We build metal-clad 12 kV cabinets, 800 mm wide, for substations and factories. We need an indoor withdrawable vacuum circuit breaker on its own truck for them, 3,000 a year.

1. Rating: 12 kV, 50 Hz, 1250 A. It breaks 31.5 kA and stands 80 kA peak, 42 kV for a minute and 75 kV impulse. IEC 62271-100, 10,000 operations.
2. Air from bare live metal to other phases and to earth: 120 mm or more.
3. Loss at 1250 A: 250 W at most. The cabinet has no fan.
4. Our fixed contacts are 49 mm round, 210 apart across and 275 apart in height, with the lower row 284 above the rails. Their ends lie 780 behind the middle of the latch slots. They must be entered by 15 to 25.
5. Wheel treads are 36 in diameter, 650 over the wheels. Latch bars are 18 x 5, 682 to 685 over their tips. Racking travel is 200. Our crank takes a square of 14, is 28 outside and has an arm of 125. Expect 200 N on it against any stop.
6. Shutter guides: 84 high over their running faces, 652 over both, centred 117 above the rails. Our earth contact passes under the truck 59.5 left of centre and needs a way 39 wide. Control plug: 58 pins.
7. No racking unless the truck is latched, the breaker open and the earthing switch open. No closing between the test and service positions. The earthing switch closes only in the test position; its lug comes in from the right, from 325 to 302 off centre.
8. One person can close and open it by hand with the supply dead. With the supply on, it is ready to close again within 15 s.
9. Control supply 220 V, DC or AC. It closes at 85 % of that and trips at 70 %. Closed within 80 ms, open within 50 ms.
10. Mass 150 kg at most. With the door shut, nothing stands more than 60 in front of the latch slots' middle.
11. Works cost below 2,400 euros, with tooling repaid in two years.

---

**What the brief loads**

1. **Three load cases size the metal.**
   - Each closed contact is pressed with 3,100 N, my allowance against 80 kA blowing it open.
   - The crank gives 200 N x 0.125 m = 25 N m. On a screw of 10 mm lead that is 15.7 kN without friction, and about 7.2 kN at an assumed 46 % efficiency. Every racking stop must hold this.
   - The copper carries 1250 A all day in still air.

**Three poles at a pitch of 210**

2. **The interrupters are cast into epoxy.** Bare ceramic tubes of 88 would leave 210 - 88 = 122 of air. Any clamp or terminal wider than 90 would then break the 120 rule, and dust would settle on the ceramic. In resin, only the six tulips stand bare towards the cabinet. They are 85 across their garter springs when free, which leaves 125 between phases. The fixed contacts spread their front ends to about 89, which leaves 121. With the springs seated 1 higher it would be 119. A silicone jacket lies between ceramic and resin, because the resin shrinks as it cures.

3. **Copper sections follow from the 250 W.** The arm is a tube 49 x 38, or 750 mm2. Thirty sprung fingers grip the fixed contact. Their garter springs have a free ring of 58.5 and are stretched to 79.5, or 1.36 times, the same as a ring of 60 on seats 1 higher. On these seats a ring of 60 would press about 9 % less. The moving stem needs a flexible link: 80 soft foils of 0.1, 50 wide, welded only at the pads. Its tightest place is beside the plunger's hole, (70 - 25) x 8 = 360 mm2, or 3.5 A/mm2. At an estimated 45 micro-ohms a pole the loss is 3 x 45e-6 x 1250² = 211 W.

**Where the drive goes, and what stores its energy**

4. **The drive stands in front of the poles.** Below the lower tulips only 284 - 42 - 120 = 122 of height is left. The truck takes 44 of it, and the gear that winds the drive is 111 across. In front there is height for a spring that stands upright.

5. **A charged spring closes the breaker.** A magnetic actuator has fewer pieces, but with the supply dead nobody can close it fast enough by hand. The spring has 10 wire, 9 coils and 52 N/mm. A crank of 25 throw compresses it by 50, from 520 to 3,140 N, which stores 92 J. The greatest torque is about 2,420 N on a lever of 23 mm = 56 N m. A 22 N m gear motor gives 88 N m through 18:72 teeth, before losses. The hand lever turns the same pinion through a roller clutch, 62 degrees a stroke, so 13 strokes charge it. Its handle folds against the cover, because the door leaves only 60.

6. **One main shaft moves all three poles.** A cam swings it 40 degrees. Toggle links and levers with arms of 92 and 59 lift the pull rods by 13.3: 10 of contact gap, and 3.3 that compresses the disc springs. Each pair of links carries 3,100 x 59/92 = 1,990 N. An eccentric pin sets each pole by 1.5 either way once it is fitted. For 10,000 operations main shaft and camshaft run in needle bearings, and cam, roller and the end of the trip latch's tail are case hardened.

7. **Opening has its own spring.** It pulls with about 620 N open and 1,080 N closed, so a trip needs only a turned half-shaft. A bought damper ends the stroke.

**A truck that locks itself**

8. **The beam stays and the tray moves.** Two sprung tongues hold the front beam in the cabinet, and the screw pushes the tray 200 back. A single-start thread of 5 pitch would need 40 turns. I take two starts, 10 lead and 20 turns. The beam is a 40 x 25 x 2 tube, braced by a welded 3 mm channel, both in S355.

9. **Metal does the interlocking.**
   - A gate on each tongue handle covers the crank's square until that tongue is fully out.
   - A collar of 36 is pinned to the screw. A closed breaker tilts a plate into its way, and a closed earthing switch pushes a slide into its way.
   - Between the end positions the collar lies under that plate, so a rod from the closing half-shaft cannot go down.
   - A notched bar lets the earthing switch's lug in only in the test position.

**Frame and making at 3,000 a year**

10. **The frame is folded 4 mm S235, welded.** It is 598 wide, so that shutter guides 27 deep come to 652. Its sheets weigh about 27 kg. In the 8 mm plate that the drive's side plates need, it would weigh 27 kg more and take the breaker to about 160 kg.

11. **The cost aim decides the processes.** Large sheets are laser-cut and folded, without press tools. Tools are planned where the count should repay them: blanking for 540,000 fingers a year, epoxy moulds for 9,000 poles and 18,000 sleeves, and investment casting for the cranks, of which one pattern serves six places. Bearing seats are bored, and both ribs' seats are bored in line after welding.

**Bought:** gear motor, two solenoids, damper, needle bearings, roller clutches and freewheels, disc and garter springs, microswitches, auxiliary switch, counter, control plug, fasteners.

**Order of assembly**

1. Braze the interrupters, inject the jackets, bolt on the upper terminals, and cast the poles.
2. Fit the links and pull rods from below.
3. Weld and coat the frame; fit pole levers, damper and control board.
4. Build the drive between its two plates and set it in the frame.
5. Hold the cranks in place and slide the main shaft through them and all its bearings. Shim the drive until the shaft turns by hand, then bolt it and pin the cranks.
6. Hook on the opening spring slack and draw it up by its screw.
7. Bolt on the poles and set the contact travel through the floor's openings.
8. Fit sleeves, arms and tulips.
9. Build the truck and bolt it on. Add shutter guides, shields, wiring and cover.

**Check against the brief**

1. Rating and 10,000 operations: to be tested.
2. Air: not shown between tulips in the service position, where the fixed contacts spread them and leave 210 - 89 = 121 at nominal sizes. The tolerances of the contacts' pitch, fingers and garter springs must be added up before release; if they exceed that 1, the springs must sit lower. Elsewhere met: it is 125 between free tulips and about 126 from the pull rod's live cup to the deck.
3. Loss: 211 W estimated, to be tested. The link's 3.5 A/mm2 is the place to watch.
4. Contacts: met. Pitches are 210 and 275, the lower row is at 284, and entry is 19.5, within 15 to 25.
5. Truck: met for treads of 36, 650 over the wheels, 200 travel, the crank (a square of 14, and a hole of 29 for its 28) and the tongues of 18 x 5. These measure 683.5 over their tips, the middle of the range, and the play in their screw holes, 0.25 each, makes that 683 to 684; at 682 it could take them below the limit. Drawn in, they still measure 653.5; whether their tips then clear the cabinet is to be tested. The stalled crank is to be tested; I estimate 290 MPa in the beam against 355.
6. Shutter guides, earth way and 58-pin plug: met. The guides are 84 high, 652 over both and centred 117 above the rails; the way is 39 wide, 59.5 left of centre.
7. Interlocks: met by shape, except the block on closing between positions, which is to be tested. The rod must go down 6.1 to release the spring. I estimate that it reaches 4.9 with all play and 100 N on the button.
8. Hand working: met. Charging takes at most 56 x 18/72 = 14 N m, or about 80 N on the grip, 176 from the pinion, before losses; buttons then close and open it. Ready to close again: the motor charges the spring in 190/360 x 4 turns at 22 rpm = 5.8 s of the 15 allowed, met at its rated speed.
9. Voltage limits and times: to be tested. I expect 40 N from the closing coil at 85 %, where 28 are needed, and 32 N from the trip coil at 70 %, where 21 are needed. For AC, wire links on the board must be cut, and AC working is unproven.
10. Mass: met on paper against 150 kg. I budget 123 kg, but the pieces add up to about 133 kg, so the budget is overrun; to be weighed. Front: met, at 52 of 60.
11. Cost: not costed, and neither is the tooling's payback in two years; both need quotes before release. Folded sheet, shared castings and catalogue parts serve it. Shimming the drive by hand and brushing the edges of long blanks work against it.

design.py (build123d, millimetres) builds the pieces and their assembly, and ends with product, the parts list, where each made piece names the folder of its shop programs. Its other words: bodies: what moves as one, the first standing still; joins: how the copies of a body hold; joints: a tree, each at 0 in the pose drawn; stops: copies that meet at the end of a range; loops: pins that close a linkage; couples: gears, screws, belts and cables; followers: pushed along until they touch; springs: their two ends; order: each copy with the way it comes from, and how far; show: about six seconds of the product at work; along: threaded on before the wire is fixed; pushed: stays until it is moved on; part_of: the larger machine; yearly: how many are made in a year; spec: the ratings, loads, sizes and flows of such a product; drives: what moves each axis; tools: tool points with their payload; harnesses: wires and cables with their ends, holds and runs, cut to length; fills: oil, gas, sand, potting or vacuum in a vessel, not drawn. Part 1 of 8:

FILE: design.py
"""Indoor withdrawable vacuum circuit breaker, 12 kV, 1250 A, 31.5 kA, with embedded poles and a spring drive.

x runs from the operator's side to the contacts, with 0 at the tray's front; the operator's right hand is at -y.
It stands withdrawn, open and discharged. Angles in the side view count from +x toward +z.
"""

from math import acos, asin, atan2, cos, degrees, dist, pi, radians, sin, sqrt, tan

from build123d import *


X, Y, Z = Vector(1, 0, 0), Vector(0, 1, 0), Vector(0, 0, 1)
UP = (Align.CENTER, Align.CENTER, Align.MIN)
DOWN = (Align.CENTER, Align.CENTER, Align.MAX)
SIDES = (-1, 1)
COARSE = {3: 0.5, 4: 0.7, 5: 0.8, 6: 1, 8: 1.25, 10: 1.5, 12: 1.75, 16: 2}
CLEAR = {3: 3.4, 4: 4.5, 5: 5.5, 6: 6.6, 8: 9, 10: 11, 12: 13, 16: 17}
SIDE_PLAY, SHAFT_PLAY, PIN_PLAY, TIGHT, PIN_TIGHT, CAST_FILLET, PIN_RELIEF = 0.2, 0.03, 0.05, 0.03, 0.04, 1, 1


def polar(centre, radius, angle):
    return centre[0] + radius * cos(radians(angle)), centre[1] + radius * sin(radians(angle))


def heading(a, b):
    return degrees(atan2(b[1] - a[1], b[0] - a[0])) % 360


def corner(a, b, opposite):
    """The angle between sides a and b of a triangle."""
    return degrees(acos((a * a + b * b - opposite * opposite) / (2 * a * b)))


O = (0, 0)

# ---- Main sizes (breaker truck 12 kV for a cabinet 800 wide)
POLE_PITCH, ARM_PITCH, RACK = 210, 275, 200
POLES = (-POLE_PITCH, 0, POLE_PITCH)
POLE_X, DECK_Z, LOWER_Z = 285, 120, 288
UPPER_Z = LOWER_Z + ARM_PITCH
ARMS = [(y, z) for y in POLES for z in (LOWER_Z, UPPER_Z)]

# ---- Truck
TRAY_L, TRAY_Y, TRAY_Z, TRAY_H, TRAY_T, TRAY_RIM = 370, 300, 3, 45, 3, 55
TRAY_TOP, TRAY_IN = TRAY_Z + TRAY_H, TRAY_Z + TRAY_T
TRAY_HOLES = [(152, 26.5, 12), (179, 23.5, 6.6), (199, 23.5, 6.6)]  # y to each side, z, diameter
TRAY_PIN_HOLES = [(-235, 37.5), (-244, 37.5)]
WHEEL_D, WHEEL_W, WHEEL_FLANGE, WHEEL_Y, WHEEL_XS = 36, 21.8, 44, 325, (25, 345)
WHEEL_Z, WHEEL_RECESS, AXLE_D, AXLE_HEAD, AXLE_HEAD_D, AXLE_THREAD = WHEEL_FLANGE / 2, 4, 16, 3.8, 20, 16
WHEEL_BUSH = (AXLE_D, AXLE_D + 2, 15)
AXLE_SQUARE, AXLE_CORNERS, AXLE_NECK = 10.2, 13.5, 2.5
WHEELS = [(x, s) for s in SIDES for x in WHEEL_XS]
FOOT_XS, FOOT_Y, FOOT_H, FOOT_REACH = (49.5, 324.5), 280, 5, 6
FOOT_D, FOOT_NECK, FOOT_L = 30, 19.8, 18
FEET = [(x, s * FOOT_Y) for s in SIDES for x in FOOT_XS]
SPARE_SLOTS = [(x, s * 260) for s in SIDES for x in (75, 350)]
SCREW_Z, SCREW_D, SCREW_LEAD, JOURNAL_D = 25.5, 22, 10, 16  # Tr22 x 10 (P5), left hand: the nut passes over the tail
SCREW_FROM, SCREW_SHOULDER, SCREW_TIP = -41, -1.4, 406
SCREW_PITCH, SCREW_ROOT, SCREW_FLANK, SCREW_PLAY, SCREW_THREAD, SCREW_RELIEF = 5, 16.5, 15, 0.2, (12, 257), 10  # ISO 2904
TAIL_SEAT, TAIL_FLANGE = 22, (26, 3)
COLLAR_X, COLLAR_L, COLLAR_D = 302, 30, 36
RIB_YS, RIB_T, RIB_LOW, RIB_HORN, RIB_WINDOW, YOKE_T, YOKE_H = (-49, 34), 5, 32, (245, 285), (80, 136, 15, 39), 12, 35
NUT_X = TRAY_T + YOKE_T
NUT_L, NUT_H, NUT_FLANGE, NUT_BOLT_Y, NUT_BORE, NUT_ROOT = 36, 32.5, 12, 24, 17, 22.5
NUT_GROOVE = (SCREW_THREAD[0] + SCREW_PITCH / 2 - NUT_X) % SCREW_PITCH
BEAM_W, BEAM_H, BEAM_T, BEAM_R, BEAM_Y = 25, 40, 2, 3, 323
BOSS_X, BOSS_D, BOSS_RECESS = -27, 30, (25, 2.5)
APRON_T, APRON_REAR, APRON_Y, APRON_HOLE, APRON_EDGE = 3, -4, 105, 29, [(-34, 185), (-22, 230)]
SPIGOT_X, SPIGOT_PIN_X, SPIGOT_HUB, CRANK_SQUARE, TRUCK_FRONT = -28.1, -35, (25, 17, 13.5), 14, -60
TONGUE_X, TONGUE_T, TONGUE_H, TONGUE_TIP, TONGUE_TRAVEL = -11, 5, 18, 341.75, 15
HANDLE_Y, HANDLE_SPAN, HANDLE_D, HANDLE_BEND, HANDLE_THREAD = 225, 80, 8, 14, 11
HANDLE_SLOT = 1.6  # the outer leg stands in slots, which take up the scatter of the bent span
SLIDER_L, SLIDER_T, SLIDER_H, SEAT_L, SEAT_POCKET, POCKET_D, MOULD_WALL, MOULD_FILLET, DRAFT = 120, 11.7, 32, 41, 10, 9, 2.5, 0.7, 1
SEAT_Y = HANDLE_Y - SLIDER_L / 2 - TONGUE_TRAVEL
SEAT_SCREW_Y, CAP_SCREW_Y, SLIDER_X = SEAT_Y - 15, BEAM_Y - 7, TONGUE_X - SLIDER_T / 2
GATE_X, GATE_T, GATE_H, GATE_STEP, GATE_FORK, GATE_GUIDE = TRUCK_FRONT + APRON_T + 0.5, 2.5, 30, 50, 16.5, (10, 16, 1.5)
GATE_ROOM, SQUARE_R = GATE_T + 2 * SIDE_PLAY, CRANK_SQUARE / 2 + 2
BOLT_Y, BOLT_D, BOLT_STEM, BOLT_COLLAR, BOLT_TRAVEL, BOLT_PLAY = 118, 12, 6, 16, 3.5, 0.3
LOCK_Y, LOCK_Z, LOCK_W, LOCK_T, LOCK_WEB, LOCK_END, LOCK_PLAY = 74, 28.5, 28, 5, 41, 3.6, 0.45
LOCK_STOP, LOCK_HOLE, PIVOT_FLANGE, FINGER_X, FINGER_TOP, LOCK_BEND = (220, 28), 10.2, 1.5, 160, 77, 7.5
SWITCH, SWITCH_HOLES, SWITCH_PLUNGER, SWITCH_TRAVEL = (27.8, 15.9, 10.3), [(-11.1, 5.15), (11.1, -5.15)], (6.3, 10.75), 2.2  # microswitch V3
SWITCH_TABS = {"common": (-9, -11.5), "break": (17.5, 4.5), "make": (17.5, -1.5)}
RAIL_Y, RAIL_TOP, RAIL_T, RAIL_X, RAIL_BOLT_Z = -33, SCREW_Z - SWITCH[2], 3, 76, 26.5
POSITION_XS = (COLLAR_X + COLLAR_L - 6, COLLAR_X - RACK + 6)  # plungers of the test and service switches
POSITION_Y, POSITION_PRESS, RAIL_SETTING = -26.5, 1.7, 2
SLIDE_X, SLIDE_W, SLIDE_Z, SLIDE_T = 289, 20, 25.5, 5
SLIDE_END, SLIDE_TRAVEL = -34, 23  # the cabinet's lug must go 10 past the guard bar's face before the earthing switch can be worked
SLIDE_HEAD, SLIDE_TAPER, SLIDE_POST, POST_HEX, POST_THREAD = 56, (-80, -285), (SLIDE_X, -200), 10, 11
TRAY_POSTS = [SLIDE_POST, LOCK_STOP]
GUARD_XS, GUARD_ZS, GUARD_OFF, GUARD_T, GUARD_BOLTS = (52, 287), (15, 45), 9, 3, [(89, 26.5), (265, 26.5)]
RAIL_SPACER, GUARD_SPACER = (6, 10, RAIL_TOP - RAIL_T - TRAY_IN), (7, 12, GUARD_OFF)  # tube: bore, outside, length
EARTH_Y, EARTH_NOTCH = 59.5, (39, 13.5)
EARTH_W, EARTH_T, EARTH_RUN, EARTH_LEAD, EARTH_STUDS = 60, 4, (90, 350), (12, 4), [(x, 90) for x in (95, 215, 335)]

# ---- Frame, shields and cover
WALL, HALF_W, FRONT_X, BACK_X, ROOF_Z, KNEE_Z, SLOPE = 4, 299, -20, 142, 491, 281, 18
FLOOR_Z = TRAY_TOP + FOOT_H
FLOOR_TOP, INNER_Y, LIP_Z, ROOF_LIP_Z = FLOOR_Z + WALL, HALF_W - WALL, 75, 465
CHEEK_FLANGE, CHEEK_FLANGE_Z, DECK_X = 28, LIP_Z + 1, 186
WINDOW_W, WINDOW_H, ROD_HOLE = 88, 23, 76
LIFT_EYE, LIFT_D, PLUG_D, PLUG_HOLE, PIVOT_ACCESS = (121, 458.5), 34, 50, 42, 16
CHEEK_HOLES, EARTH_SCREW = [(91, 344), (120, 240)], (116, 300)
BACK_SLOT, BACK_HOLE = (-216, 430), (-198, 294)
RIB_Y, RIB_X, RIB_TOP = 229, 76, 250
SKIN, WING_X, WING_Y, WING_FRONT, WING_IN = 2, 44, 322, -8, 297
WING_ZS, WING_FOOT_ZS, WING_FOOT_X, WING_TAB = (86, 637), (58, 486), 82.5, (-16, 651)
WING_BOLTS = [(70.5, 117.5), (70.5, 419.5)]
SHIELD_Y, SHIELD_ZS, SHIELD_LIP_X, SHIELD_FOOT_Y = 320, (497, 644), 76, 272
SHIELD_BOLTS = [(s * 308, z) for s in SIDES for z in (510, 624)]
SHIELD_FEET, HOLDER_BOLT = [(31, s * 210) for s in SIDES], (-92, 550)
RAMP_X, RAMP_L, RAMP_Z, RAMP_H, RAMP_W, RAMP_T, RAMP_TAB = 242, 185, 121, 84, 27, 2.5, 12
RAMP_BOLT_XS, RAMP_ROW = (261, 331), 16
COVER_X, COVER_T, COVER_Y, COVER_ZS = -36, 1.5, 290, (86, 489)
COVER_SCREWS, COVER_SPACER = [(s * 280, z) for s in SIDES for z in (125, 450)], (7, 12, FRONT_X - COVER_X - COVER_T)
HOSE_AT, HOSE_D, HOSE_Z, HOSE_THREAD = (14, -150), 28, 517, 32
CONTROL_PLUG, HOOD_FLOOR, BAIL_T, PARK_Z = (44, 180, 68), 20, 2, 566
PLUG_CONTACTS = [(6 * (row - 1.5), 50 - 4.25 * k) for k in range(29) for row in (k % 2, k % 2 + 2)]
PARK_X = WING_X - 2 * SKIN - CONTROL_PLUG[0] / 2
BOARD_AT, BOARD_SIZE, BOARD_HOLES, BOARD_T, BOARD_OFF, BOARD_CORNER = (40, 372), (100, 140), (88, 128), 2, 12, 3
CONTROL_VOLTS, BOARD_CIRCUITS = 220, {"MOTOR": 42, "CLOSE": -7.5, "TRIP": -42}  # each circuit's height on the board
BOARD_POSTS = [(BOARD_AT[0] + a * BOARD_HOLES[0] / 2, BOARD_AT[1] + b * BOARD_HOLES[1] / 2) for a in SIDES for b in SIDES]
WIRE_WAY, MOUNT_W, MOUNT_H = (50, -160), 19, 5
TRUNK_Z, TRUCK_WIRE_Y = 430, -99

# ---- Pole; heights from the deck, lengths from the pole's axis
POLE_R, NECK_R, SHOULDER_H, NECK_H = 59, 42, 387, 401
LOWER_H, UPPER_H = LOWER_Z - DECK_Z, UPPER_Z - DECK_Z
BASE_FRONT, BASE_CORNER, BASE_REAR, BASE_Y, BASE_FACE_Y, BASE_H, PAD_H, PAD_Y = -82, 83, 90, 62, 37, 56, 4, 41
BULGE, BULGE_H, SHED_H, SHED_PITCH, SHED_ROOT, SHED_TIP, SHED_OUT = 25, 170, 33, 15.5, 12, 4.6, 12
BULGE_ROUND, BOSS_FLARE, BLEND, ELBOW_BLEND, GUSSET_BLEND, GUSSET_W, SEAM = 7, 4, 4, 3, 2, 14, 0.8
RIM_R, RIM_FROM, RIM_SEAM, RIM_TO, SOCKET_R, SOCKET_STEP, TERMINAL_FACE = 44, 89, 96, 113, 37, 109, 108
SLEEVE_SEAT = 15  # how deep an arm's sleeve is bonded into the pole, behind the socket's step
SOCKET_FLOOR = SOCKET_STEP - SLEEVE_SEAT
INSERTS, INSERT_D, INSERT_L, INSERT_THREAD = [(a * 60, b * 50) for a in SIDES for b in SIDES], 16, 28, 17
POLE_BOLTS, BOLT_WAY = [(POLE_X + u, y + v) for y in POLES for u, v in INSERTS], 22
ROOM_R, ROOM_H, CEILING_H, THROAT_FRONT, THROAT_ROUND, CORE_DRAFT = 49.5, 158, 152, -44, 30, 0.75
SKIRT_R, SKIRT_T, SKIRT_H, SKIRT_FROM = 38, 4, 115, -8
TERMINAL_D, UPPER_FROM, LOWER_FROM, LINK_BOLT_X = 45, -24, 35, 47
TERMINAL_FLAT, TERMINAL_GROOVE = 74, (79, 86, 3)  # where the lower one's flat ends; its groove's ends and depth
ARM_THREAD, LINK_THREAD, FIXED_THREAD, MOVING_THREAD, STUD_THREAD, STEM_BOLT_H, WASHER_ROOM = 27, 23, 31, 27, 21, 6.5, 25
BOTTLE_H, BOTTLE_L, BOTTLE_D, BOTTLE_BORE, JACKET_D, JACKET_END, PRIMER = 208, 167, 88, 76, 92, 5, 0.02
CAP_D, CAP_H, CAP_T, CAP_HOLE = 84, 18, 1.5, 34
CENTRE_T = 1
BOTTLE_TOP, CERAMIC_L = BOTTLE_H + BOTTLE_L, (BOTTLE_L - CENTRE_T) / 2 - CAP_H
CERAMIC_HS = (CAP_H, CAP_H + CERAMIC_L + CENTRE_T)
STEM_D, STEM_H, STEM_TOP, STEM_SQUARE, STEM_SQUARE_L, STEM_COLLAR, STEM_LAND = 28, 188, UPPER_H - 14, 24, 43, 6.5, 35
CONTACT_D, CONTACT_T, CONTACT_H, GAP, CONTACT_SEAT = 54, 8, 300, 10, (16, 3)
CONTACT_SLOTS, CONTACT_SLOT_W, CONTACT_SLOT_AT = 4, 3, (15.5, -4.5)
BELLOWS_D, BELLOWS_BORE, BELLOWS_L = 50, 36, 45
BELLOWS_TOP = BOTTLE_H + CAP_T + BELLOWS_L
SCREEN_D, SCREEN_L, SCREEN_H, SCREEN_T, SCREEN_HOLE, SCREEN_BEND, HOOD_D, HOOD_L, HOOD_BEND = 70, 62, 304, 1, 58, 4, 57, 20, 2
HOOD_H, GETTER = BOTTLE_TOP - CAP_T - STEM_COLLAR, (42, 50, 1)
FOILS, FOIL_T = 80, 0.1  # of a flexible link
FLEX_W, FLEX_T, FLEX_BEND, FLEX_LOOP, FLEX_EYE = 50, FOILS * FOIL_T, 11, -31, 70
FLEX_PATH = [(x, top - STEM_H - FLEX_T / 2) for x, top in ((15, STEM_H), (FLEX_LOOP, STEM_H), (FLEX_LOOP, ROOM_H), (LINK_BOLT_X + 12, ROOM_H))]
CUP_H, CUP_L, CUP_D, CUP_FLOOR, RING_D, RING_L, STACK_L, PLUNGER_COLLAR, PLUNGER_HEX = 66, 68, 42, 18, 36, 10, 36, 4, 13
DISC_SPRING, DISCS = (16.3, 31.5, 1.75), 16  # DIN 2093 A: bore, outside, thickness
ROD_D, ROD_SHED_D, ROD_SHEDS, ROD_ENDS, STUD_H, STUD_L, STUD_D = 36, 68, (12, 25, 38, 51), (5, 126), -1, 32, 22
CUP_BORE, CUP_PILOT, CUP_SOCKET, RING_PITCH, RING_RELIEF, RING_BORE, RING_HOLES = 32, (13.5, 15), 13, 1.5, 2.5, 20, 27
CLEVIS_NECK, STUD_OUT, GUIDE_D, GUIDE_FLANGE, GUIDE_L, BRAZE_GAP = 27, 28, 50, 6, 20, 0.03
GUIDE_HEX, GUIDE_SQUARE, GUIDE_CORNER = 44, STEM_SQUARE + 0.04, 4.5
PLUNGER_STUD, CLEVIS_PITCH, STUD_FLATS = 34, 1, (19, 5.5)

# ---- Contact arm and tulip, for a fixed contact of 49
SLEEVE_L, SLEEVE_R, SLEEVE_FOOT, SLEEVE_CUP = SLEEVE_SEAT + 168, 30, 33, (49, 40)
SLEEVE_WAIST = 100  # where the bore's two drafted cores meet
ARM_D, ARM_BORE, ARM_L, ARM_FLOOR = 49, 38, 164, 24
TULIP_X, TULIP_PAIRS, TULIP_R, TULIP_LOBE, TULIP_HALF, TULIP_T, TULIP_SLIT = 565, 15, 23, 15, 26, 3, 0.3
GARTER_R, GARTER_D, GARTER_XS = 39.75, 5.4, (-22, -16.5, 16.5, 22)
CAGE_X, CAGE_T, CAGE_D, CAGE_BORE, CAGE_SEAT = 5.5, 2, 76, 53, 30.5

# ---- Main shaft and pole linkage
MAIN, SHAFT_D, MAIN_Y = (130, 172), 25, 286
SWING, OVERSWING, FULL_SWING = 40, 1.2, 43.5  # latched; what the cam lifts beyond that; the solid stop
PIVOT, LEVER_FRONT, LEVER_T, LINK_L, LINK_T = (226, 88), 92, 10, 60, 4
HUB_D, HUB_L, CRANK_R, EYE_R, PIN_D, CROSS_PIN = 40, 24, 36, 12, 12, 8  # a cross pin shears at 535 N m, four times what the main shaft carries
POLE_CRANK, SIDE_CRANK, SIDE_CRANK_Y, SIGNAL_Y = 220, 160, 272, -122
CRANKS = [(y, POLE_CRANK) for y in POLES] + [(y, SIDE_CRANK) for y in (-SIDE_CRANK_Y, SIDE_CRANK_Y, SIGNAL_Y)]
FORK_IN = LEVER_T / 2 + SIDE_PLAY
FORK_OUT = FORK_IN + LINK_T
PIN_HEAD, PIN_TAIL, LINK_GRIP, SIGNAL_GRIP = (15, 2.5), 3.6, 2 * FORK_OUT, LEVER_T / 2 + FORK_OUT
WIPE_THROW, WIPE_D, WIPE_JOURNAL, WIPE_STUD, CLEVIS_R, CLEVIS_GAP = 1.5, 16, 20, (10, 3, 13), 16, 19  # the eccentric pin; its stud's size, plain length and thread
CRANK_PIN, SIDE_PIN = polar(MAIN, CRANK_R, POLE_CRANK), polar(MAIN, CRANK_R, SIDE_CRANK)


def lever_tilt(swing):
    """How far a pole lever's rear arm stands above level, with the main shaft swung so far."""
    pin = polar(MAIN, CRANK_R, POLE_CRANK + swing)
    return heading(PIVOT, pin) + corner(LEVER_FRONT, dist(PIVOT, pin), LINK_L) - 180


LEVER_REAR, LEVER_TILT = POLE_X - PIVOT[0], lever_tilt(0)
LEVER_PIN = polar(PIVOT, -LEVER_FRONT, LEVER_TILT)
ROD_PIN = (POLE_X, PIVOT[1] + LEVER_REAR * tan(radians(LEVER_TILT)))
ROD_STROKE = PIVOT[1] + LEVER_REAR * tan(radians(lever_tilt(FULL_SWING))) - ROD_PIN[1]
SLOT_ANGLE = -lever_tilt(SWING)  # a pole lever's slot lies level with the breaker closed, so that the contact force goes straight up the rod
SLOT_AT = polar((dist(PIVOT, ROD_PIN), 0), -WIPE_THROW / 2, SLOT_ANGLE)
SLOT_L, SLOT_W = WIPE_THROW + 1, WIPE_D + 0.1  # with room for the quench
HANGER_X, HANGER_Y = 116, -250
HANGER_W, HANGER_T, HANGER_TOP, HANGER_EYE_Z, HANGER_EYE, HANGER_THREAD, HANGER_SINK = 24, 10, 475, 421, 7, 12, 2
THIMBLE_D, THIMBLE_SEAT, THIMBLE_BORE = 20, 16, 12.1
DAMPER_D, DAMPER_L, DAMPER_STROKE, DAMPER_IN, DAMPER_NOSE, DAMPER_BLOCK = 20, 87, 15, 14, 25, (222, 20)  # an opening brings 40 J of the 68 that it can take
DAMPER_Z = SIDE_PIN[1] + EYE_R + DAMPER_NOSE - DAMPER_IN

# ---- Spring mechanism
PLATE_T, LEFT_IN, RIGHT_IN, PLATE_FRONT, PLATE_TOP = 8, 50, -70, -19, 440
LEFT_OUT, RIGHT_OUT, SPAN, MIDDLE_Y = LEFT_IN + PLATE_T, RIGHT_IN - PLATE_T, LEFT_IN - RIGHT_IN, (LEFT_IN + RIGHT_IN) / 2
TIE, TIE_THREAD, TIE_BOLT_YS, TIE_SHIM, TIE_FLOAT = 20, 16, (MIDDLE_Y - 32, MIDDLE_Y + 32), 1, 3
PLATE_FOOT, PLATE_REAR = FLOOR_TOP + TIE_SHIM, BACK_X - WALL - TIE_SHIM
FLOOR_TIE, BACK_TIE = (60, PLATE_FOOT + TIE / 2), (PLATE_REAR - TIE / 2, 340)
NEEDLE_L, NEEDLE_D, INPUT_D, INPUT_SEAT, CLUTCH_L, END_PLAY = 12, 32, 20, 26, 16, 0.3
HOUSING_L, HOUSING_WALL, HOUSING_FLANGE, HOUSING_TIGHT = 12.5, 3, 1, 0.05
LEFT_END, RIGHT_END = LEFT_IN + HOUSING_L + END_PLAY, RIGHT_IN - HOUSING_L - END_PLAY
CAMSHAFT, CAM_Y, CAM_T, CAM_HUB, CAM_RISE, CAM_EARLY, CAM_DWELL, CAM_DROP, CHARGED = (66, 219), -28, 12, (36, 16), (192, 314), (17, 244), 24, 13, 190
ROLLER_ARM, ROLLER_D, ROLLER_L, ROLLER_HUB = 55, 24, 15.4, 28
ROLLER, LATCH = polar(MAIN, ROLLER_ARM, SIDE_CRANK), (129, 239)
MODULE, GEAR_TEETH, PINION_TEETH, GEAR_W, GEAR_Y, GEAR_HUB, BACKLASH = 1.5, 72, 18, 12, 48, 21, 0.1
INPUT = polar(CAMSHAFT, MODULE * (GEAR_TEETH + PINION_TEETH) / 2, 120)
GEAR_PHASE, GEAR_CLUTCH, FORGE_DRAFT, FORGE_STOCK, INPUT_END = 180 / GEAR_TEETH, (SHAFT_D, 52, 15), 8, 1.5, -122
RATCHET_TEETH, RATCHET_R, RATCHET_FACE, RATCHET_HOOK, RATCHET_LAND, RATCHET_FILLET, RATCHET_W = 24, 36, 5.4, 8, 1, 1.75, 8
DRIVE_Y, DRIVE_R, DRIVE_BOSS, DRIVE_PIN_D, DRIVE_PIN_SEAT, DRIVE_NOSE, DRIVE_TAIL, DRIVE_TIP = 26, 44, 7.5, 10, 9, 40, (50, -14.5), 3
DRIVE_SPRING_Y, DRIVE_SEATS, DRIVE_POCKET, CARRIER_T, CARRIER_HUB, LIFTER_D, LIFTER_BORE = -12.5, (42, 47.5), (5, 2.5), 8.5, 7, 27, 12.1
CARRIER_Y, CARRIER_ANGLE = DRIVE_Y - SIDE_PLAY, (heading(CAMSHAFT, LATCH) - heading(O, DRIVE_TAIL) + CHARGED) % 360
RATCHET_FACES = [CARRIER_ANGLE + DRIVE_NOSE - GEAR_PHASE + 360 * k / RATCHET_TEETH for k in range(RATCHET_TEETH)]
PINION_YS, BACKSTOP_T, BACKSTOP_R, BACKSTOP_ANGLES = (GEAR_Y + 1, GEAR_Y - GEAR_W - 1), 15, 25, (180, 270)
BACKSTOP_SCREWS = [polar(INPUT, BACKSTOP_R, a) for a in BACKSTOP_ANGLES]
THROW, THROW_T, THROW_EYE, THROW_PIN_D, SPRING_Y, ANCHOR, ANCHOR_D, ANCHOR_END, ANCHOR_FLAT = 25, 18, 14, 16, 117, (CAMSHAFT[0], 404), 20, 25, (8.5, 35)
THROW_NECK = (22, 21, 1.4)  # the crank pin's root, shoulder and fillet: the charged spring's 114 N m give 110 MPa
THROW_PIN, ANCHOR_BUSH, ANCHOR_TAIL, EYE_BEARING = polar(CAMSHAFT, THROW, 270), (ANCHOR_D, 23, 10), (16, 18, PLATE_T), (THROW_PIN_D, 22, NEEDLE_L)
EYE_SHOULDER, EYE_NECK, EYE_THREAD, SPRING_ROD_D, SPRING_ROD_HOLE, SPRING_ROD_STUD, SPRING_PLATE = (22, 13), (8, 30), 12, 12, 12.2, 16, (68, 4, 22)
HALF_D, HALF_TURN, HALF_HELD, HALF_CLEAR, HALF_FLAT, HALF_ARM, HALF_CORNER = 16, 20, 12, 0.5, 5, 18, 0.5
CLOSE_SHAFT, TRIP_SHAFT = (CAMSHAFT[0], 284), (110, 284)
NOSE_FACE, NOSE_TIP, NOSE_WIDE, NOSE_LAND = CHARGED - 180 + degrees(asin(HALF_D / 2 / dist(CAMSHAFT, CLOSE_SHAFT))), dist(CAMSHAFT, CLOSE_SHAFT) - HALF_CLEAR, 7, 12
LATCH_Y, LATCH_T, LATCH_ARM, LATCH_NOSE, LATCH_IN, LATCH_THROW, SECTOR_R = -56, 10, 45, 9.5, 229, 6, 47
LATCH_ROLLER, LATCH_FORK, LATCH_HUB, TAIL_R, TAIL_RIM = (6, 2 * LATCH_NOSE, 12), 20, 22, dist(LATCH, TRIP_SHAFT) - HALF_CLEAR, 20
LATCH_OUT = heading(LATCH, MAIN) - corner(LATCH_ARM, dist(LATCH, MAIN), SECTOR_R + LATCH_NOSE)
TAIL_FACE = heading(LATCH, TRIP_SHAFT) + degrees(asin((HALF_D / 2 + 0.1) / dist(LATCH, TRIP_SHAFT))) - LATCH_IN
TAIL_POST = (26, TAIL_FACE + 15)
SECTOR_NOSE, SECTOR_PUSH, SECTOR_SPAN = polar((LATCH[0] - MAIN[0], LATCH[1] - MAIN[1]), LATCH_ARM, LATCH_IN), LATCH_IN - 180 + LATCH_THROW, (110, 185)
SECTOR_STEP, SECTOR_HUB, SECTOR_PIN = dist(O, SECTOR_NOSE) - LATCH_NOSE - 0.3, 2 * (LATCH_Y - RIGHT_IN - END_PLAY), 230
LATCH_SPACER = (13, 16, DRIVE_Y - LATCH_Y - SECTOR_HUB / 2 - 2 * SIDE_PLAY)
SHAFT_SPACER = (26, 35, LEFT_IN - END_PLAY - HUB_L / 2)
POST_D, POST_GROOVE, RESET_SPAN, LATCH_SEAT = 5, 4.5, 38, 10
RESET_HOOK, RESET_EYE, RESET_BRIDGE, RESET_BLADE, SLIDE_PIN_Y = 2.1, 3, 1.2, (1.5, 6), SLIDE_POST[1] + RESET_SPAN
TRIP_HOOK, LATCH_HOOK, LATCH_SPAN = 2.15, 2.45, 56
RESET_YS = (RIGHT_OUT - POST_GROOVE, LEFT_OUT + POST_GROOVE)
HALF_ENDS = [(LEFT_END + LATCH_T + 4, RIGHT_OUT - 11), (LEFT_OUT + 11, RIGHT_OUT - 1)]
HALF_NOTCHES = [(HALF_ENDS[0][0] + 1, LEFT_END - 1), (LATCH_Y + LATCH_T / 2 + 1, LATCH_Y - LATCH_T / 2 - 1)]
CLOSE_LAP = 4  # the closing half-shaft holds so many degrees longer, past the give of the racking lock
NOTCH_ANGLES = (heading(CLOSE_SHAFT, CAMSHAFT) + HALF_TURN + CLOSE_LAP, heading(TRIP_SHAFT, LATCH) + HALF_TURN)
LATCH_END, LATCH_POST = polar(LATCH, LATCH_ARM, LATCH_OUT), polar(LATCH, TAIL_POST[0], LATCH_OUT + TAIL_POST[1])
LATCH_ANCHOR = polar(LATCH_POST, LATCH_SPAN, 180)
CLOSE_ANCHOR, TRIP_ANCHOR = [(x + RESET_BRIDGE - RESET_HOOK - RESET_SPAN, z + HALF_ARM) for x, z in (CLOSE_SHAFT, TRIP_SHAFT)]
TRIP_EYE = polar(TRIP_SHAFT, HALF_ARM, 90 - HALF_HELD)
PADDLE_T, PADDLE_EDGE, PADDLE_NECK, PADDLE_SCREWS, PADDLE_YS = 3, 5, (-8, 22), (-2, 16), (20, -40)
PUSH_Z, PUSH_STROKE, BUTTON_YS, BUTTON_D, BUTTON_X, PUSH_ROD_D = 314, 10, (12, -32), 24, -48, 8
BUTTON_BAR, BUTTON_BAR_W, BUTTON_FACE, ROD_PLAY = (-6, PUSH_Z), 16, 3, 0.08
BLOCK_BAR, BLOCK_Y, BLOCK_PIN, BLOCK_TRAVEL = (85, 125), BUTTON_YS[0], (-3, 28), 7.5
PAWL, PAWL_Z, PAWL_T, PAWL_BORE, PAWL_SWING, PAWL_CLEAR, BLOCK_NECK = (BLOCK_BAR[0], -44), BLOCK_BAR[1] + BUTTON_BAR_W / 2, 3, 8, 5.5, 0.8, 5
PAWL_ANCHOR = (BLOCK_BAR[0], BLOCK_Y + 12)
PAWL_POST = polar(PAWL_ANCHOR, RESET_SPAN, 220)
BAR_FRONT, BAR_REAR = BUTTON_BAR[0] - BUTTON_BAR_W / 2, BUTTON_BAR[0] + BUTTON_BAR_W / 2
BUTTON_L, PADDLE_SEAT = BAR_FRONT - PUSH_STROKE - BUTTON_X, PADDLE_NECK[1] - PADDLE_NECK[0] + 1
PADDLE_XS = [shaft[0] - HALF_FLAT - PADDLE_T for shaft in (CLOSE_SHAFT, TRIP_SHAFT)]
COIL_LS, COIL_W, COIL_NOSE, COIL_HOLES, TRIP_COIL_Z = (40, 55), 32, 3.5, 24, 324
COILS = [(PADDLE_XS[0] - COIL_NOSE - COIL_LS[0] / 2, LEFT_IN - COIL_W / 2, PUSH_Z), (PADDLE_XS[1] - COIL_NOSE - COIL_LS[1] / 2, RIGHT_IN + COIL_W / 2, TRIP_COIL_Z)]
MOTOR_PLATE_Y, MOTOR_PLATE_T, MOTOR_SQUARE, MOTOR_HOLES, MOTOR_BOSS, MOTOR_SHAFT = -145, 5, 64, 52, 32, 17
MOTOR_Y, MOTOR_TILT = MOTOR_PLATE_Y - MOTOR_PLATE_T, 45
PILLAR_D, PILLAR_R, PILLAR_ANGLES, PILLAR_FLATS, PILLAR_THREAD, PILLAR_HOLE = 12, 39, (125, 235, 312), (10, 8), 14, 7.5
PILLARS = [polar(INPUT, PILLAR_R, a) for a in PILLAR_ANGLES]
MOTOR_SCREWS = [polar(INPUT, MOTOR_HOLES / sqrt(2), MOTOR_TILT + 45 + 90 * k) for k in range(4)]
HAND_Y, HAND_T, HAND_W, HAND_KNEE, HAND_GRIP, HAND_EYE, CLUTCH_HUB = -100, 6, 20, 93, 130, 30, 36
GRIP_L, GRIP_WALL, GRIP_T, UNFOLD, HEEL, HEEL_PIN, KNEE_HOLE = 90, 1.5, 4, 105, 28, 8, 8.2
HAND_SHY = degrees(asin((HAND_W + PILLAR_D) / 2 / PILLAR_R))
HAND_REST, HAND_SWING = PILLAR_ANGLES[1] - HAND_SHY, PILLAR_ANGLES[1] - PILLAR_ANGLES[0] - 2 * HAND_SHY
KNEE = polar(INPUT, HAND_KNEE, HAND_REST)
COUPLING_Y, COUPLING_L, COUPLING_PIN_Y, FREEWHEEL = HAND_Y - HAND_T - END_PLAY, 37, -114, (MOTOR_SHAFT, 40, 12)
COUPLING_D, COUPLING_BORE, COUPLING_WAIST = 63, 17, (53, 19, 26.5)
LIMIT_R, LIMIT_LIFT, LIMIT_T, LIMIT_WALL, LIMIT_PIN, LIMIT_LAG, LIMIT_DWELL = 18, 5, 16, 3.5, 11, 3, 90
LIMIT_ANGLE = 270 + CHARGED + LIMIT_LAG
FLAG_PIVOT, FLAG_Y, FLAG_T, FLAG_X, FLAG_W, LIMIT_SWITCH = (44, 192), RIGHT_END - 0.1, 2, -30, 34, (73.7, 168.7)
FLAG_TAIL, FLAG_SLEEVE, CHARGE_SWITCHES, SWITCH_PAD = 38.5, (6, 10, 24), 3, 0.5
STACK_T, STACK_SLOTS, STACK_SETTING = 3, [(-26, 0), (9, -26)], 3
STACK_Y = RIGHT_OUT - STACK_T - SWITCH_PAD
AUX, AUX_CRANK, AUX_ANGLE, AUX_SHAFT, AUX_HOLES, DRUM_R, DRUM_W = (22, 395), 20, 53, 8, 36, 48, 24
AUX_BODY, AUX_PITCH = (40, 48), 9
AUX_WAFERS = [14 + AUX_PITCH * k for k in range(10)]
AUX_PIN = polar(AUX, AUX_CRANK, AUX_ANGLE)
SIGNAL_L = dist(SIDE_PIN, AUX_PIN)
CLOSED_PIN = polar(MAIN, CRANK_R, SIDE_CRANK + SWING)
AUX_SWING = (AUX_ANGLE - heading(AUX, CLOSED_PIN) - corner(AUX_CRANK, dist(AUX, CLOSED_PIN), SIGNAL_L)) % 360
DRUM_Y, FLAG_GRIP = SIGNAL_Y - FORK_OUT - SIDE_PLAY, LINK_T + SIDE_PLAY + FLAG_T
FLAG_HUB_YS, FLAG_HUB_D, FLAG_PIN_YS = (-84, -144), 16, (-92, -139)
AUX_SCREWS = [polar(AUX, s * AUX_HOLES / 2, 90) for s in SIDES]
COUNTER_SCREWS = [(AUX[0] - 16, AUX[1] + s * 9) for s in SIDES]
RAIL_SCREWS = [(x - SWITCH_PLUNGER[0] + u, POSITION_Y - RAIL_Y + v) for x in POSITION_XS for u, v in SWITCH_HOLES]

# ---- Coil springs: outside, wire, fitted length, free length, active coils
CLOSING_WIRE, OPENING_WIRE = 10, 5.6
CLOSING_ENDS = (THROW_PIN[1] + EYE_SHOULDER[1] + SPRING_PLATE[1], ANCHOR[1] - ANCHOR_FLAT[0] - SPRING_PLATE[1])
OPENING_TOP = (HANGER_X, HANGER_EYE_Z - (HANGER_EYE - OPENING_WIRE) / 2 + 0.6)  # the hook bears on the eye's two edges
OPENING_END = polar(SIDE_PIN, (THIMBLE_SEAT + OPENING_WIRE) / 2, heading(OPENING_TOP, SIDE_PIN))
CLOSING_SPRING = (70, CLOSING_WIRE, CLOSING_ENDS[1] - CLOSING_ENDS[0], 190.5, 9)  # in compression; 520 N, charged 3140 N: 92 J
OPENING_SPRING = (32, OPENING_WIRE, dist(OPENING_END, OPENING_TOP), 215, 29)  # 620 N, 1.8 times what it takes to hold the contacts open against the vacuum; closed 1080 N
RESET_SPRING = (7, 0.7, RESET_SPAN + 2 * RESET_HOOK, 32, 26)
TRIP_SPRING = (7, 0.9, TRIP_HOOK + dist(TRIP_ANCHOR, TRIP_EYE) + 1.35, 29, 20)  # 25 N, latched 19 N: the half-shaft is under the latch while the cam still dwells
LATCH_SPRING = (8.5, 1.5, LATCH_SPAN + 2 * LATCH_HOOK, 47, 23)  # 91 N, latched 58 N
PAWL_SPRING = (4.5, 0.6, DRIVE_SEATS[1] - DRIVE_SEATS[0] + 2 * DRIVE_POCKET[1], 13.5, 7)
BUTTON_SPRING = (10.5, 0.7, 22, 34, 7)
BLOCK_CLIP_Z = FLOOR_TOP + BUTTON_SPRING[2]
TONGUE_SPRING = (8, 0.9, TONGUE_TRAVEL + 2 * SEAT_POCKET, 44, 16)
BOLT_SPRING = (9, 0.7, BEAM_W - BEAM_T - BOLT_COLLAR, 14, 4)
LOCK_SPRING = (10, 0.9, LOCK_WEB - TRAY_IN, 51, 12)


# ================================================================ Sketches and places


def outline(*corners):
    """A closed outline through corners (u, v), or (u, v, radius) where one is rounded."""
    points, runs = [Vector(*c[:2]) for c in corners], []
    for k, c in enumerate(corners):
        p = points[k]
        if len(c) < 3:
            runs.append((p,))
            continue
        back, on = (points[k - 1] - p).normalized(), (points[(k + 1) % len(points)] - p).normalized()
        half = acos(back.dot(on)) / 2
        leg, rise = c[2] / tan(half), c[2] / sin(half) - c[2]
        runs.append((p + back * leg, p + (back + on).normalized() * rise, p + on * leg))
    if sum(a.cross(b).Z for a, b in zip(points, points[1:] + points[:1])) < 0:
        runs = [run[::-1] for run in runs[::-1]]
    with BuildSketch() as sketch:
        with BuildLine():
            for run, following in zip(runs, runs[1:] + runs[:1]):
                if len(run) == 3:
                    ThreePointArc(*run)
                if (following[0] - run[-1]).length > 1e-6:
                    Line(run[-1], following[0])
        make_face()
    return sketch.sketch


def oblong(u0, u1, v0, v1, *radius):
    return outline((u0, v0, *radius), (u1, v0, *radius), (u1, v1, *radius), (u0, v1, *radius))


def half_section(*corners):
    """Corners (radius, z) of a round piece."""
    return Plane.XZ * outline(*corners)


def folded(t, *path, radius=None):
    """The section of sheet t thick whose middle runs along path; the inside radius is t unless given."""
    points, middle = [Vector(*p) for p in path], (radius or t) + t / 2
    normals = [Z.cross(b - a).normalized() for a, b in zip(points, points[1:])]
    faces = []
    for s in SIDES:
        face = [tuple(points[0] + normals[0] * (s * t / 2))[:2]]
        for p, a, b in zip(points[1:], normals, normals[1:]):
            mitre = p + (a + b) * (s * t / 2 / (1 + a.dot(b)))
            face.append((mitre.X, mitre.Y, middle - t / 2 if s * a.cross(b).Z > 0 else middle + t / 2))
        faces.append([*face, tuple(points[-1] + normals[-1] * (s * t / 2))[:2]])
    return outline(*faces[0], *faces[1][::-1])


def arm_outline(hub, end, length, angle=0):
    """A lever's outline: a circle of radius hub at the origin, one of radius end, and their tangents."""
    tip, lean = polar(O, length, angle), degrees(acos((hub - end) / length))
    with BuildSketch() as sketch:
        with BuildLine():
            root = ThreePointArc(polar(O, hub, angle + lean), polar(O, -hub, angle), polar(O, hub, angle - lean))
            eye = ThreePointArc(polar(tip, end, angle - lean), polar(tip, end, angle), polar(tip, end, angle + lean))
            Line(root @ 1, eye @ 0)
            Line(eye @ 1, root @ 0)
        make_face()
    return sketch.sketch


def gear_outline(teeth, cut=True):
    """Involute teeth of 20 degrees, the first on +x; or their tip circle."""
    pitch = MODULE * teeth / 2
    base, root, tip = pitch * cos(radians(20)), pitch - 1.25 * MODULE, pitch + MODULE

    def half_tooth(r):
        roll, at_pitch = acos(min(base / r, 1)), radians(20)
        return degrees((pi * MODULE - BACKLASH) / 4 / pitch + tan(at_pitch) - at_pitch - tan(roll) + roll)

    if not cut:
        return Face(Wire.make_circle(tip))
    start = max(base, root)
    radii = [start + (tip - start) * k / 4 for k in range(5)]
    with BuildSketch() as sketch:
        with BuildLine():
            for k in range(teeth):
                a, step = 360 * k / teeth, 360 / teeth
                for s in SIDES:
                    Spline(*[polar(O, r, a + s * half_tooth(r)) for r in radii])
                    if root < base:
                        Line(polar(O, root, a + s * half_tooth(base)), polar(O, base, a + s * half_tooth(base)))
                CenterArc(O, tip, a - half_tooth(tip), 2 * half_tooth(tip))
                CenterArc(O, root, a + half_tooth(start), step - 2 * half_tooth(start))
        make_face()
    return sketch.sketch


def at_x(x):
    """A sketch plane for (y, z); it faces +x."""
    return Plane.YZ.offset(x)


def at_y(y):
    """A sketch plane for (x, z); it faces -y."""
    return Plane.XZ.offset(-y)


def at_z(z):
    return Plane.XY.offset(z)


def facing(x, y, z, way):
    """A place whose z axis points along way."""
    return Location(Plane((x, y, z), x_dir=Y if abs(way.Y) < 0.5 else X, z_dir=way))


def side(at, y, angle=0):
    """A place in the side view: the piece's x and y lie in the product's x and z, and its z points to -y."""
    return Pos(at[0], y, at[1]) * Rot(90, 0, 0) * Rot(0, 0, angle)


def spot(at, y):
    return Vector(at[0], y, at[1])


def radial(angle):
    return spot(polar(O, 1, angle), 0)


def across(z, angle):
    """On a shaft that lies along z: a place whose axis crosses it toward angle."""
    return Pos(0, 0, z) * Rot(0, 0, angle) * Rot(0, 90, 0)


def slope_x(z, inside=0):
    """The housing's slanted face at height z, or a plane so far inside it."""
    return BACK_X + (KNEE_Z - z) * tan(radians(SLOPE)) - inside / cos(radians(SLOPE))


# ================================================================ Standard parts

CAP_HEADS = {3: (5.5, 2.5), 4: (7, 3), 5: (8.5, 4), 6: (10, 5), 8: (13, 6), 10: (16, 8), 12: (18, 10), 16: (24, 14)}
PAN_HEADS = {3: (5.6, 2.4), 4: (8, 3.1), 5: (9.5, 3.7), 6: (12, 4.6)}
HEXAGONS = {5: (8, 3.5, 4.7), 6: (10, 4, 5.2), 8: (13, 5.3, 6.8), 10: (16, 6.4, 8.4)}  # across flats, head, nut
WASHERS = {4: (4.3, 9, 0.8), 6: (6.4, 12, 1.6), 8: (8.4, 16, 1.6), 10: (10.5, 20, 2), 12: (13, 24, 2.5), 16: (17, 30, 3)}
LOCK_WASHERS = {6: (6.1, 9.9, 1.6), 8: (8.1, 12.7, 2), 10: (10.2, 16, 2.5)}  # DIN 7980, pressed flat
CONICAL = {8: (8.2, 18, 1.4), 10: (10.2, 22, 1.6), 12: (12.4, 24, 1.6), 16: (16.4, 32, 2.5)}  # pressed flat
TOOTHED, LUG_T = (6.4, 11, 0.7), 0.8  # DIN 6797 A; a ring terminal's thickness
CLINCH_NUTS = {6: (11, 4, 8.7, 0.9), 8: (12.7, 5.5, 10.5, 1.4)}  # body and its height, hole, shank
COUNTERSUNK, CENTRE_D = 2.24, 3  # head of ISO 10642, in diameters; centre holes
E_CLIPS = {4: (9, 0.7), 6: (12, 0.7), 9: (18.5, 1.1), 12: (23, 1.3)}
PLUNGER_SHOULDER = STEM_H - FLEX_T - CONICAL[12][2] - CUP_H - CUP_FLOOR - STACK_L


def shank(d, length):
    return half_section((0, 0), (d / 2, 0), (d / 2, 0.5 - length), (d / 2 - 0.5, -length), (0, -length))


def stud(d, length, pitch=None):
    """A turned thread below z = 0, with its relief and chamfer."""
    pitch = pitch or COARSE[d]
    r, root, relief = d / 2, d / 2 - 0.7 * pitch, round(1.6 * pitch, 1)
    return half_section((0, 0), (root, 0), (root, -relief), (r, -relief), (r, r - root - length), (root, -length), (0, -length))


def blind_hole(d, depth):
    """Below z = 0, with the drill's point."""
    with BuildPart() as hole:
        revolve(half_section((0, 0), (d / 2, 0), (d / 2, -depth), (0, -depth - d / 2 / tan(radians(59)))), Axis.Z)
    return hole.part


def tapped_hole(d, depth, pitch=None):
    """A blind thread below z = 0; its core hole goes three pitches deeper."""
    pitch = pitch or COARSE[d]
    core, floor = round(d - pitch + 0.01, 1) / 2, -depth - 3 * pitch
    with BuildPart() as hole:
        revolve(half_section((0, 0), (d / 2, 0), (d / 2, -depth), (core, -depth), (core, floor), (0, floor - core / tan(radians(59)))), Axis.Z)
    return hole.part


def bore_section(d, z0, z1, lead=0.4):
    """A bore with a lead-in at each end."""
    r = d / 2
    return half_section((0, z0), (r + lead, z0), (r, z0 + lead), (r, z1 - lead), (r + lead, z1), (0, z1))


def clip_groove(r, z, size):
    """Corners of the groove for a clip DIN 6799 that begins at z."""
    past = z + E_CLIPS[size][1] + 0.05
    return [(r, z), (size / 2, z), (size / 2, past), (r, past)]


def centre_hole(z, way, d=CENTRE_D):
    """Corners of a centre hole of 60 degrees in an end face that looks way along z, from the axis outward."""
    return [(0, z - way * d / 2 / tan(radians(30))), (d / 2, z)]


def make_cap_screw(d, length):
    head, key = CAP_HEADS[d]
    with BuildPart() as screw:
        revolve(half_section((0, 0), (head / 2, 0), (head / 2, 0.9 * d), (head / 2 - 0.1 * d, d), (0, d)), Axis.Z)
        revolve(shank(d, length), Axis.Z)
        with BuildSketch(at_z(d)):
            RegularPolygon(key / 2, 6, major_radius=False)
        extrude(amount=-0.55 * d, mode=Mode.SUBTRACT)
    return screw.part


def make_pan_screw(d, length):
    head, high = PAN_HEADS[d]
    with BuildPart() as screw:
        revolve(half_section((0, 0), (head / 2, 0), (head / 2, high, 0.55 * high), (0, high)), Axis.Z)
        revolve(shank(d, length), Axis.Z)
        with BuildSketch(at_z(high)):
            Rectangle(0.9 * d, 0.2 * d)
            Rectangle(0.2 * d, 0.9 * d)
        extrude(amount=-0.6 * high, mode=Mode.SUBTRACT)
    return screw.part


def make_countersunk_screw(d, length):
    """The top of its head lies on z = 0."""
    head = COUNTERSUNK * d / 2
    with BuildPart() as screw:
        revolve(half_section(O, (head, 0), (0, -head)), Axis.Z)
        revolve(shank(d, length), Axis.Z)
        with BuildSketch():
            RegularPolygon(0.31 * d, 6, major_radius=False)
        extrude(amount=-0.4 * d, mode=Mode.SUBTRACT)
    return screw.part


def make_hex_bolt(d, length):
    with BuildPart() as bolt:
        with BuildSketch():
            RegularPolygon(HEXAGONS[d][0] / 2, 6, major_radius=False)
        extrude(amount=HEXAGONS[d][1])
        Cone(HEXAGONS[d][0] / 2 + 1.7 * HEXAGONS[d][1], HEXAGONS[d][0] / 2 - 0.2, HEXAGONS[d][1], align=UP, mode=Mode.INTERSECT)
        revolve(shank(d, length), Axis.Z)
    return bolt.part


def make_nut(d, flats=None, high=None):
    with BuildPart() as nut:
        with BuildSketch():
            RegularPolygon((flats or HEXAGONS[d][0]) / 2, 6, major_radius=False)
            Circle(d / 2, mode=Mode.SUBTRACT)
        extrude(amount=high or HEXAGONS[d][2])
    return nut.part


def make_lock_nut(d):
    """With a nylon ring."""
    flats, _, high = HEXAGONS[d]
    with BuildPart() as nut:
        add(make_nut(d))
        revolve(half_section((d / 2, high), (0.47 * flats, high), (0.4 * flats, high + 0.3 * d), (d / 2, high + 0.3 * d)), Axis.Z)
    return nut.part


def make_clinch_nut(d):
    outside, high, hole, deep = CLINCH_NUTS[d]
    with BuildPart() as nut:
        Cylinder(outside / 2, high, align=UP)
        Cylinder(hole / 2, deep, align=DOWN)
        Hole(d / 2)
    return nut.part


def make_clinch_stud(d, length):
    """Its head is pressed flush into the sheet's far face, at z = 0."""
    with BuildPart() as pin:
        revolve(Rot(180, 0, 0) * shank(d, length), Axis.Z)
    return pin.part


def make_toothed_washer():
    bore, outside, t = TOOTHED
    with BuildPart() as washer:
        with BuildSketch():
            Circle(outside / 2)
            Circle(bore / 2, mode=Mode.SUBTRACT)
            with PolarLocations(outside / 2, 8):
                Rectangle(2.4, 1.6, mode=Mode.SUBTRACT)
        extrude(amount=t)
    return washer.part


def make_ring(bore, outside, length):
    """A washer, spacer, wrapped bush, drawn-cup bearing or roller clutch."""
    with BuildPart() as ring:
        Cylinder(outside / 2, length, align=UP)
        Hole(bore / 2)
    return ring.part


def make_lock_washer(d):
    with BuildPart() as washer:
        add(make_ring(*LOCK_WASHERS[d]))
        Box(d, 0.4, 2 * d, rotation=(30, 0, 0), align=(Align.MIN, Align.CENTER, Align.CENTER), mode=Mode.SUBTRACT)
    return washer.part

def make_flanged_bush():
    with BuildPart() as bush:
        Cylinder(12, 1, align=UP)
        Cylinder(JOURNAL_D / 2 + 1, 11, align=DOWN)
        Hole(JOURNAL_D / 2)
    return bush.part


def make_e_clip(groove):
    outside, t = E_CLIPS[groove]
    with BuildPart() as clip:
        with BuildSketch():
            Circle(outside / 2)
            Circle(groove / 2, mode=Mode.SUBTRACT)
            Rectangle(outside, 0.85 * groove, align=(Align.MIN, Align.CENTER), mode=Mode.SUBTRACT)
        extrude(amount=t)
    return clip.part


def make_spring_pin(d, length):
    with BuildPart() as pin:
        Cylinder(d / 2, length)
        chamfer(pin.edges().filter_by(GeomType.CIRCLE), 0.1 * d)
        Hole(0.3 * d)
        Box(d, 0.12 * d, length, align=(Align.MIN, Align.CENTER, Align.CENTER), mode=Mode.SUBTRACT)
    return pin.part


def make_dowel(d, length):
    with BuildPart() as dowel:
        Cylinder(d / 2, length, align=UP)
        chamfer(dowel.edges().filter_by(GeomType.CIRCLE), 0.3)
    return dowel.part


def make_coil_spring(sizes):
    outside, wire, fitted = sizes[:3]
    return make_ring(outside - 2 * wire, outside, fitted)


def make_tension_spring(sizes):
    """Coils and two hooks, which lie in the plane of x and z; it is drawn as far as the middle of each hook's wire."""
    outside, wire, fitted = sizes[:3]
    r = (outside - wire) / 2
    with BuildPart() as spring:
        with BuildSketch(Pos(r, 0, r)) as section:
            Circle(wire / 2 - 0.02)
        revolve(section.sketch, Axis((0, 0, r), Y), 230)
        extrude(section.sketch, r)
        split(bisect_by=Plane.XY)
        mirror(about=at_z(fitted / 2))
        add(Pos(0, 0, 2 * r) * make_ring(outside - 2 * wire, outside, fitted - 4 * r))
    return spring.part


def make_closing_spring():
    return make_coil_spring(CLOSING_SPRING)


def make_opening_spring():
    return make_tension_spring(OPENING_SPRING)


def make_reset_spring():
    return make_tension_spring(RESET_SPRING)


def make_trip_spring():
    return make_tension_spring(TRIP_SPRING)


def make_latch_spring():
    return make_tension_spring(LATCH_SPRING)


def make_button_spring():
    return make_coil_spring(BUTTON_SPRING)


def make_tongue_spring():
    return make_coil_spring(TONGUE_SPRING)


def make_bolt_spring():
    return make_coil_spring(BOLT_SPRING)


def make_lock_spring():
    return make_coil_spring(LOCK_SPRING)


def make_pawl_spring():
    return make_coil_spring(PAWL_SPRING)


def make_switch_body():
    long, high, thick = SWITCH
    with BuildPart() as body:
        with BuildSketch():
            RectangleRounded(long, high, 1)
            with Locations(*SWITCH_HOLES):
                Circle(1.55, mode=Mode.SUBTRACT)
        extrude(amount=thick)
        with Locations(facing(SWITCH_PLUNGER[0], high / 2, thick / 2, Y)):
            Hole(1.7, 6)
        with Locations(*[Pos(*at, thick / 2) * Rot(0, 0, 90 if name == "common" else 0) for name, at in SWITCH_TABS.items()]):
            Box(9, 0.5, 4.8)
    return body.part


def make_switch_plunger():
    with BuildPart() as plunger:
        with Locations(facing(*SWITCH_PLUNGER, SWITCH[2] / 2, Y)):
            Cylinder(1.6, 6, align=DOWN)
        fillet(plunger.edges().group_by(Axis.Y)[-1], 1)
    return plunger.part
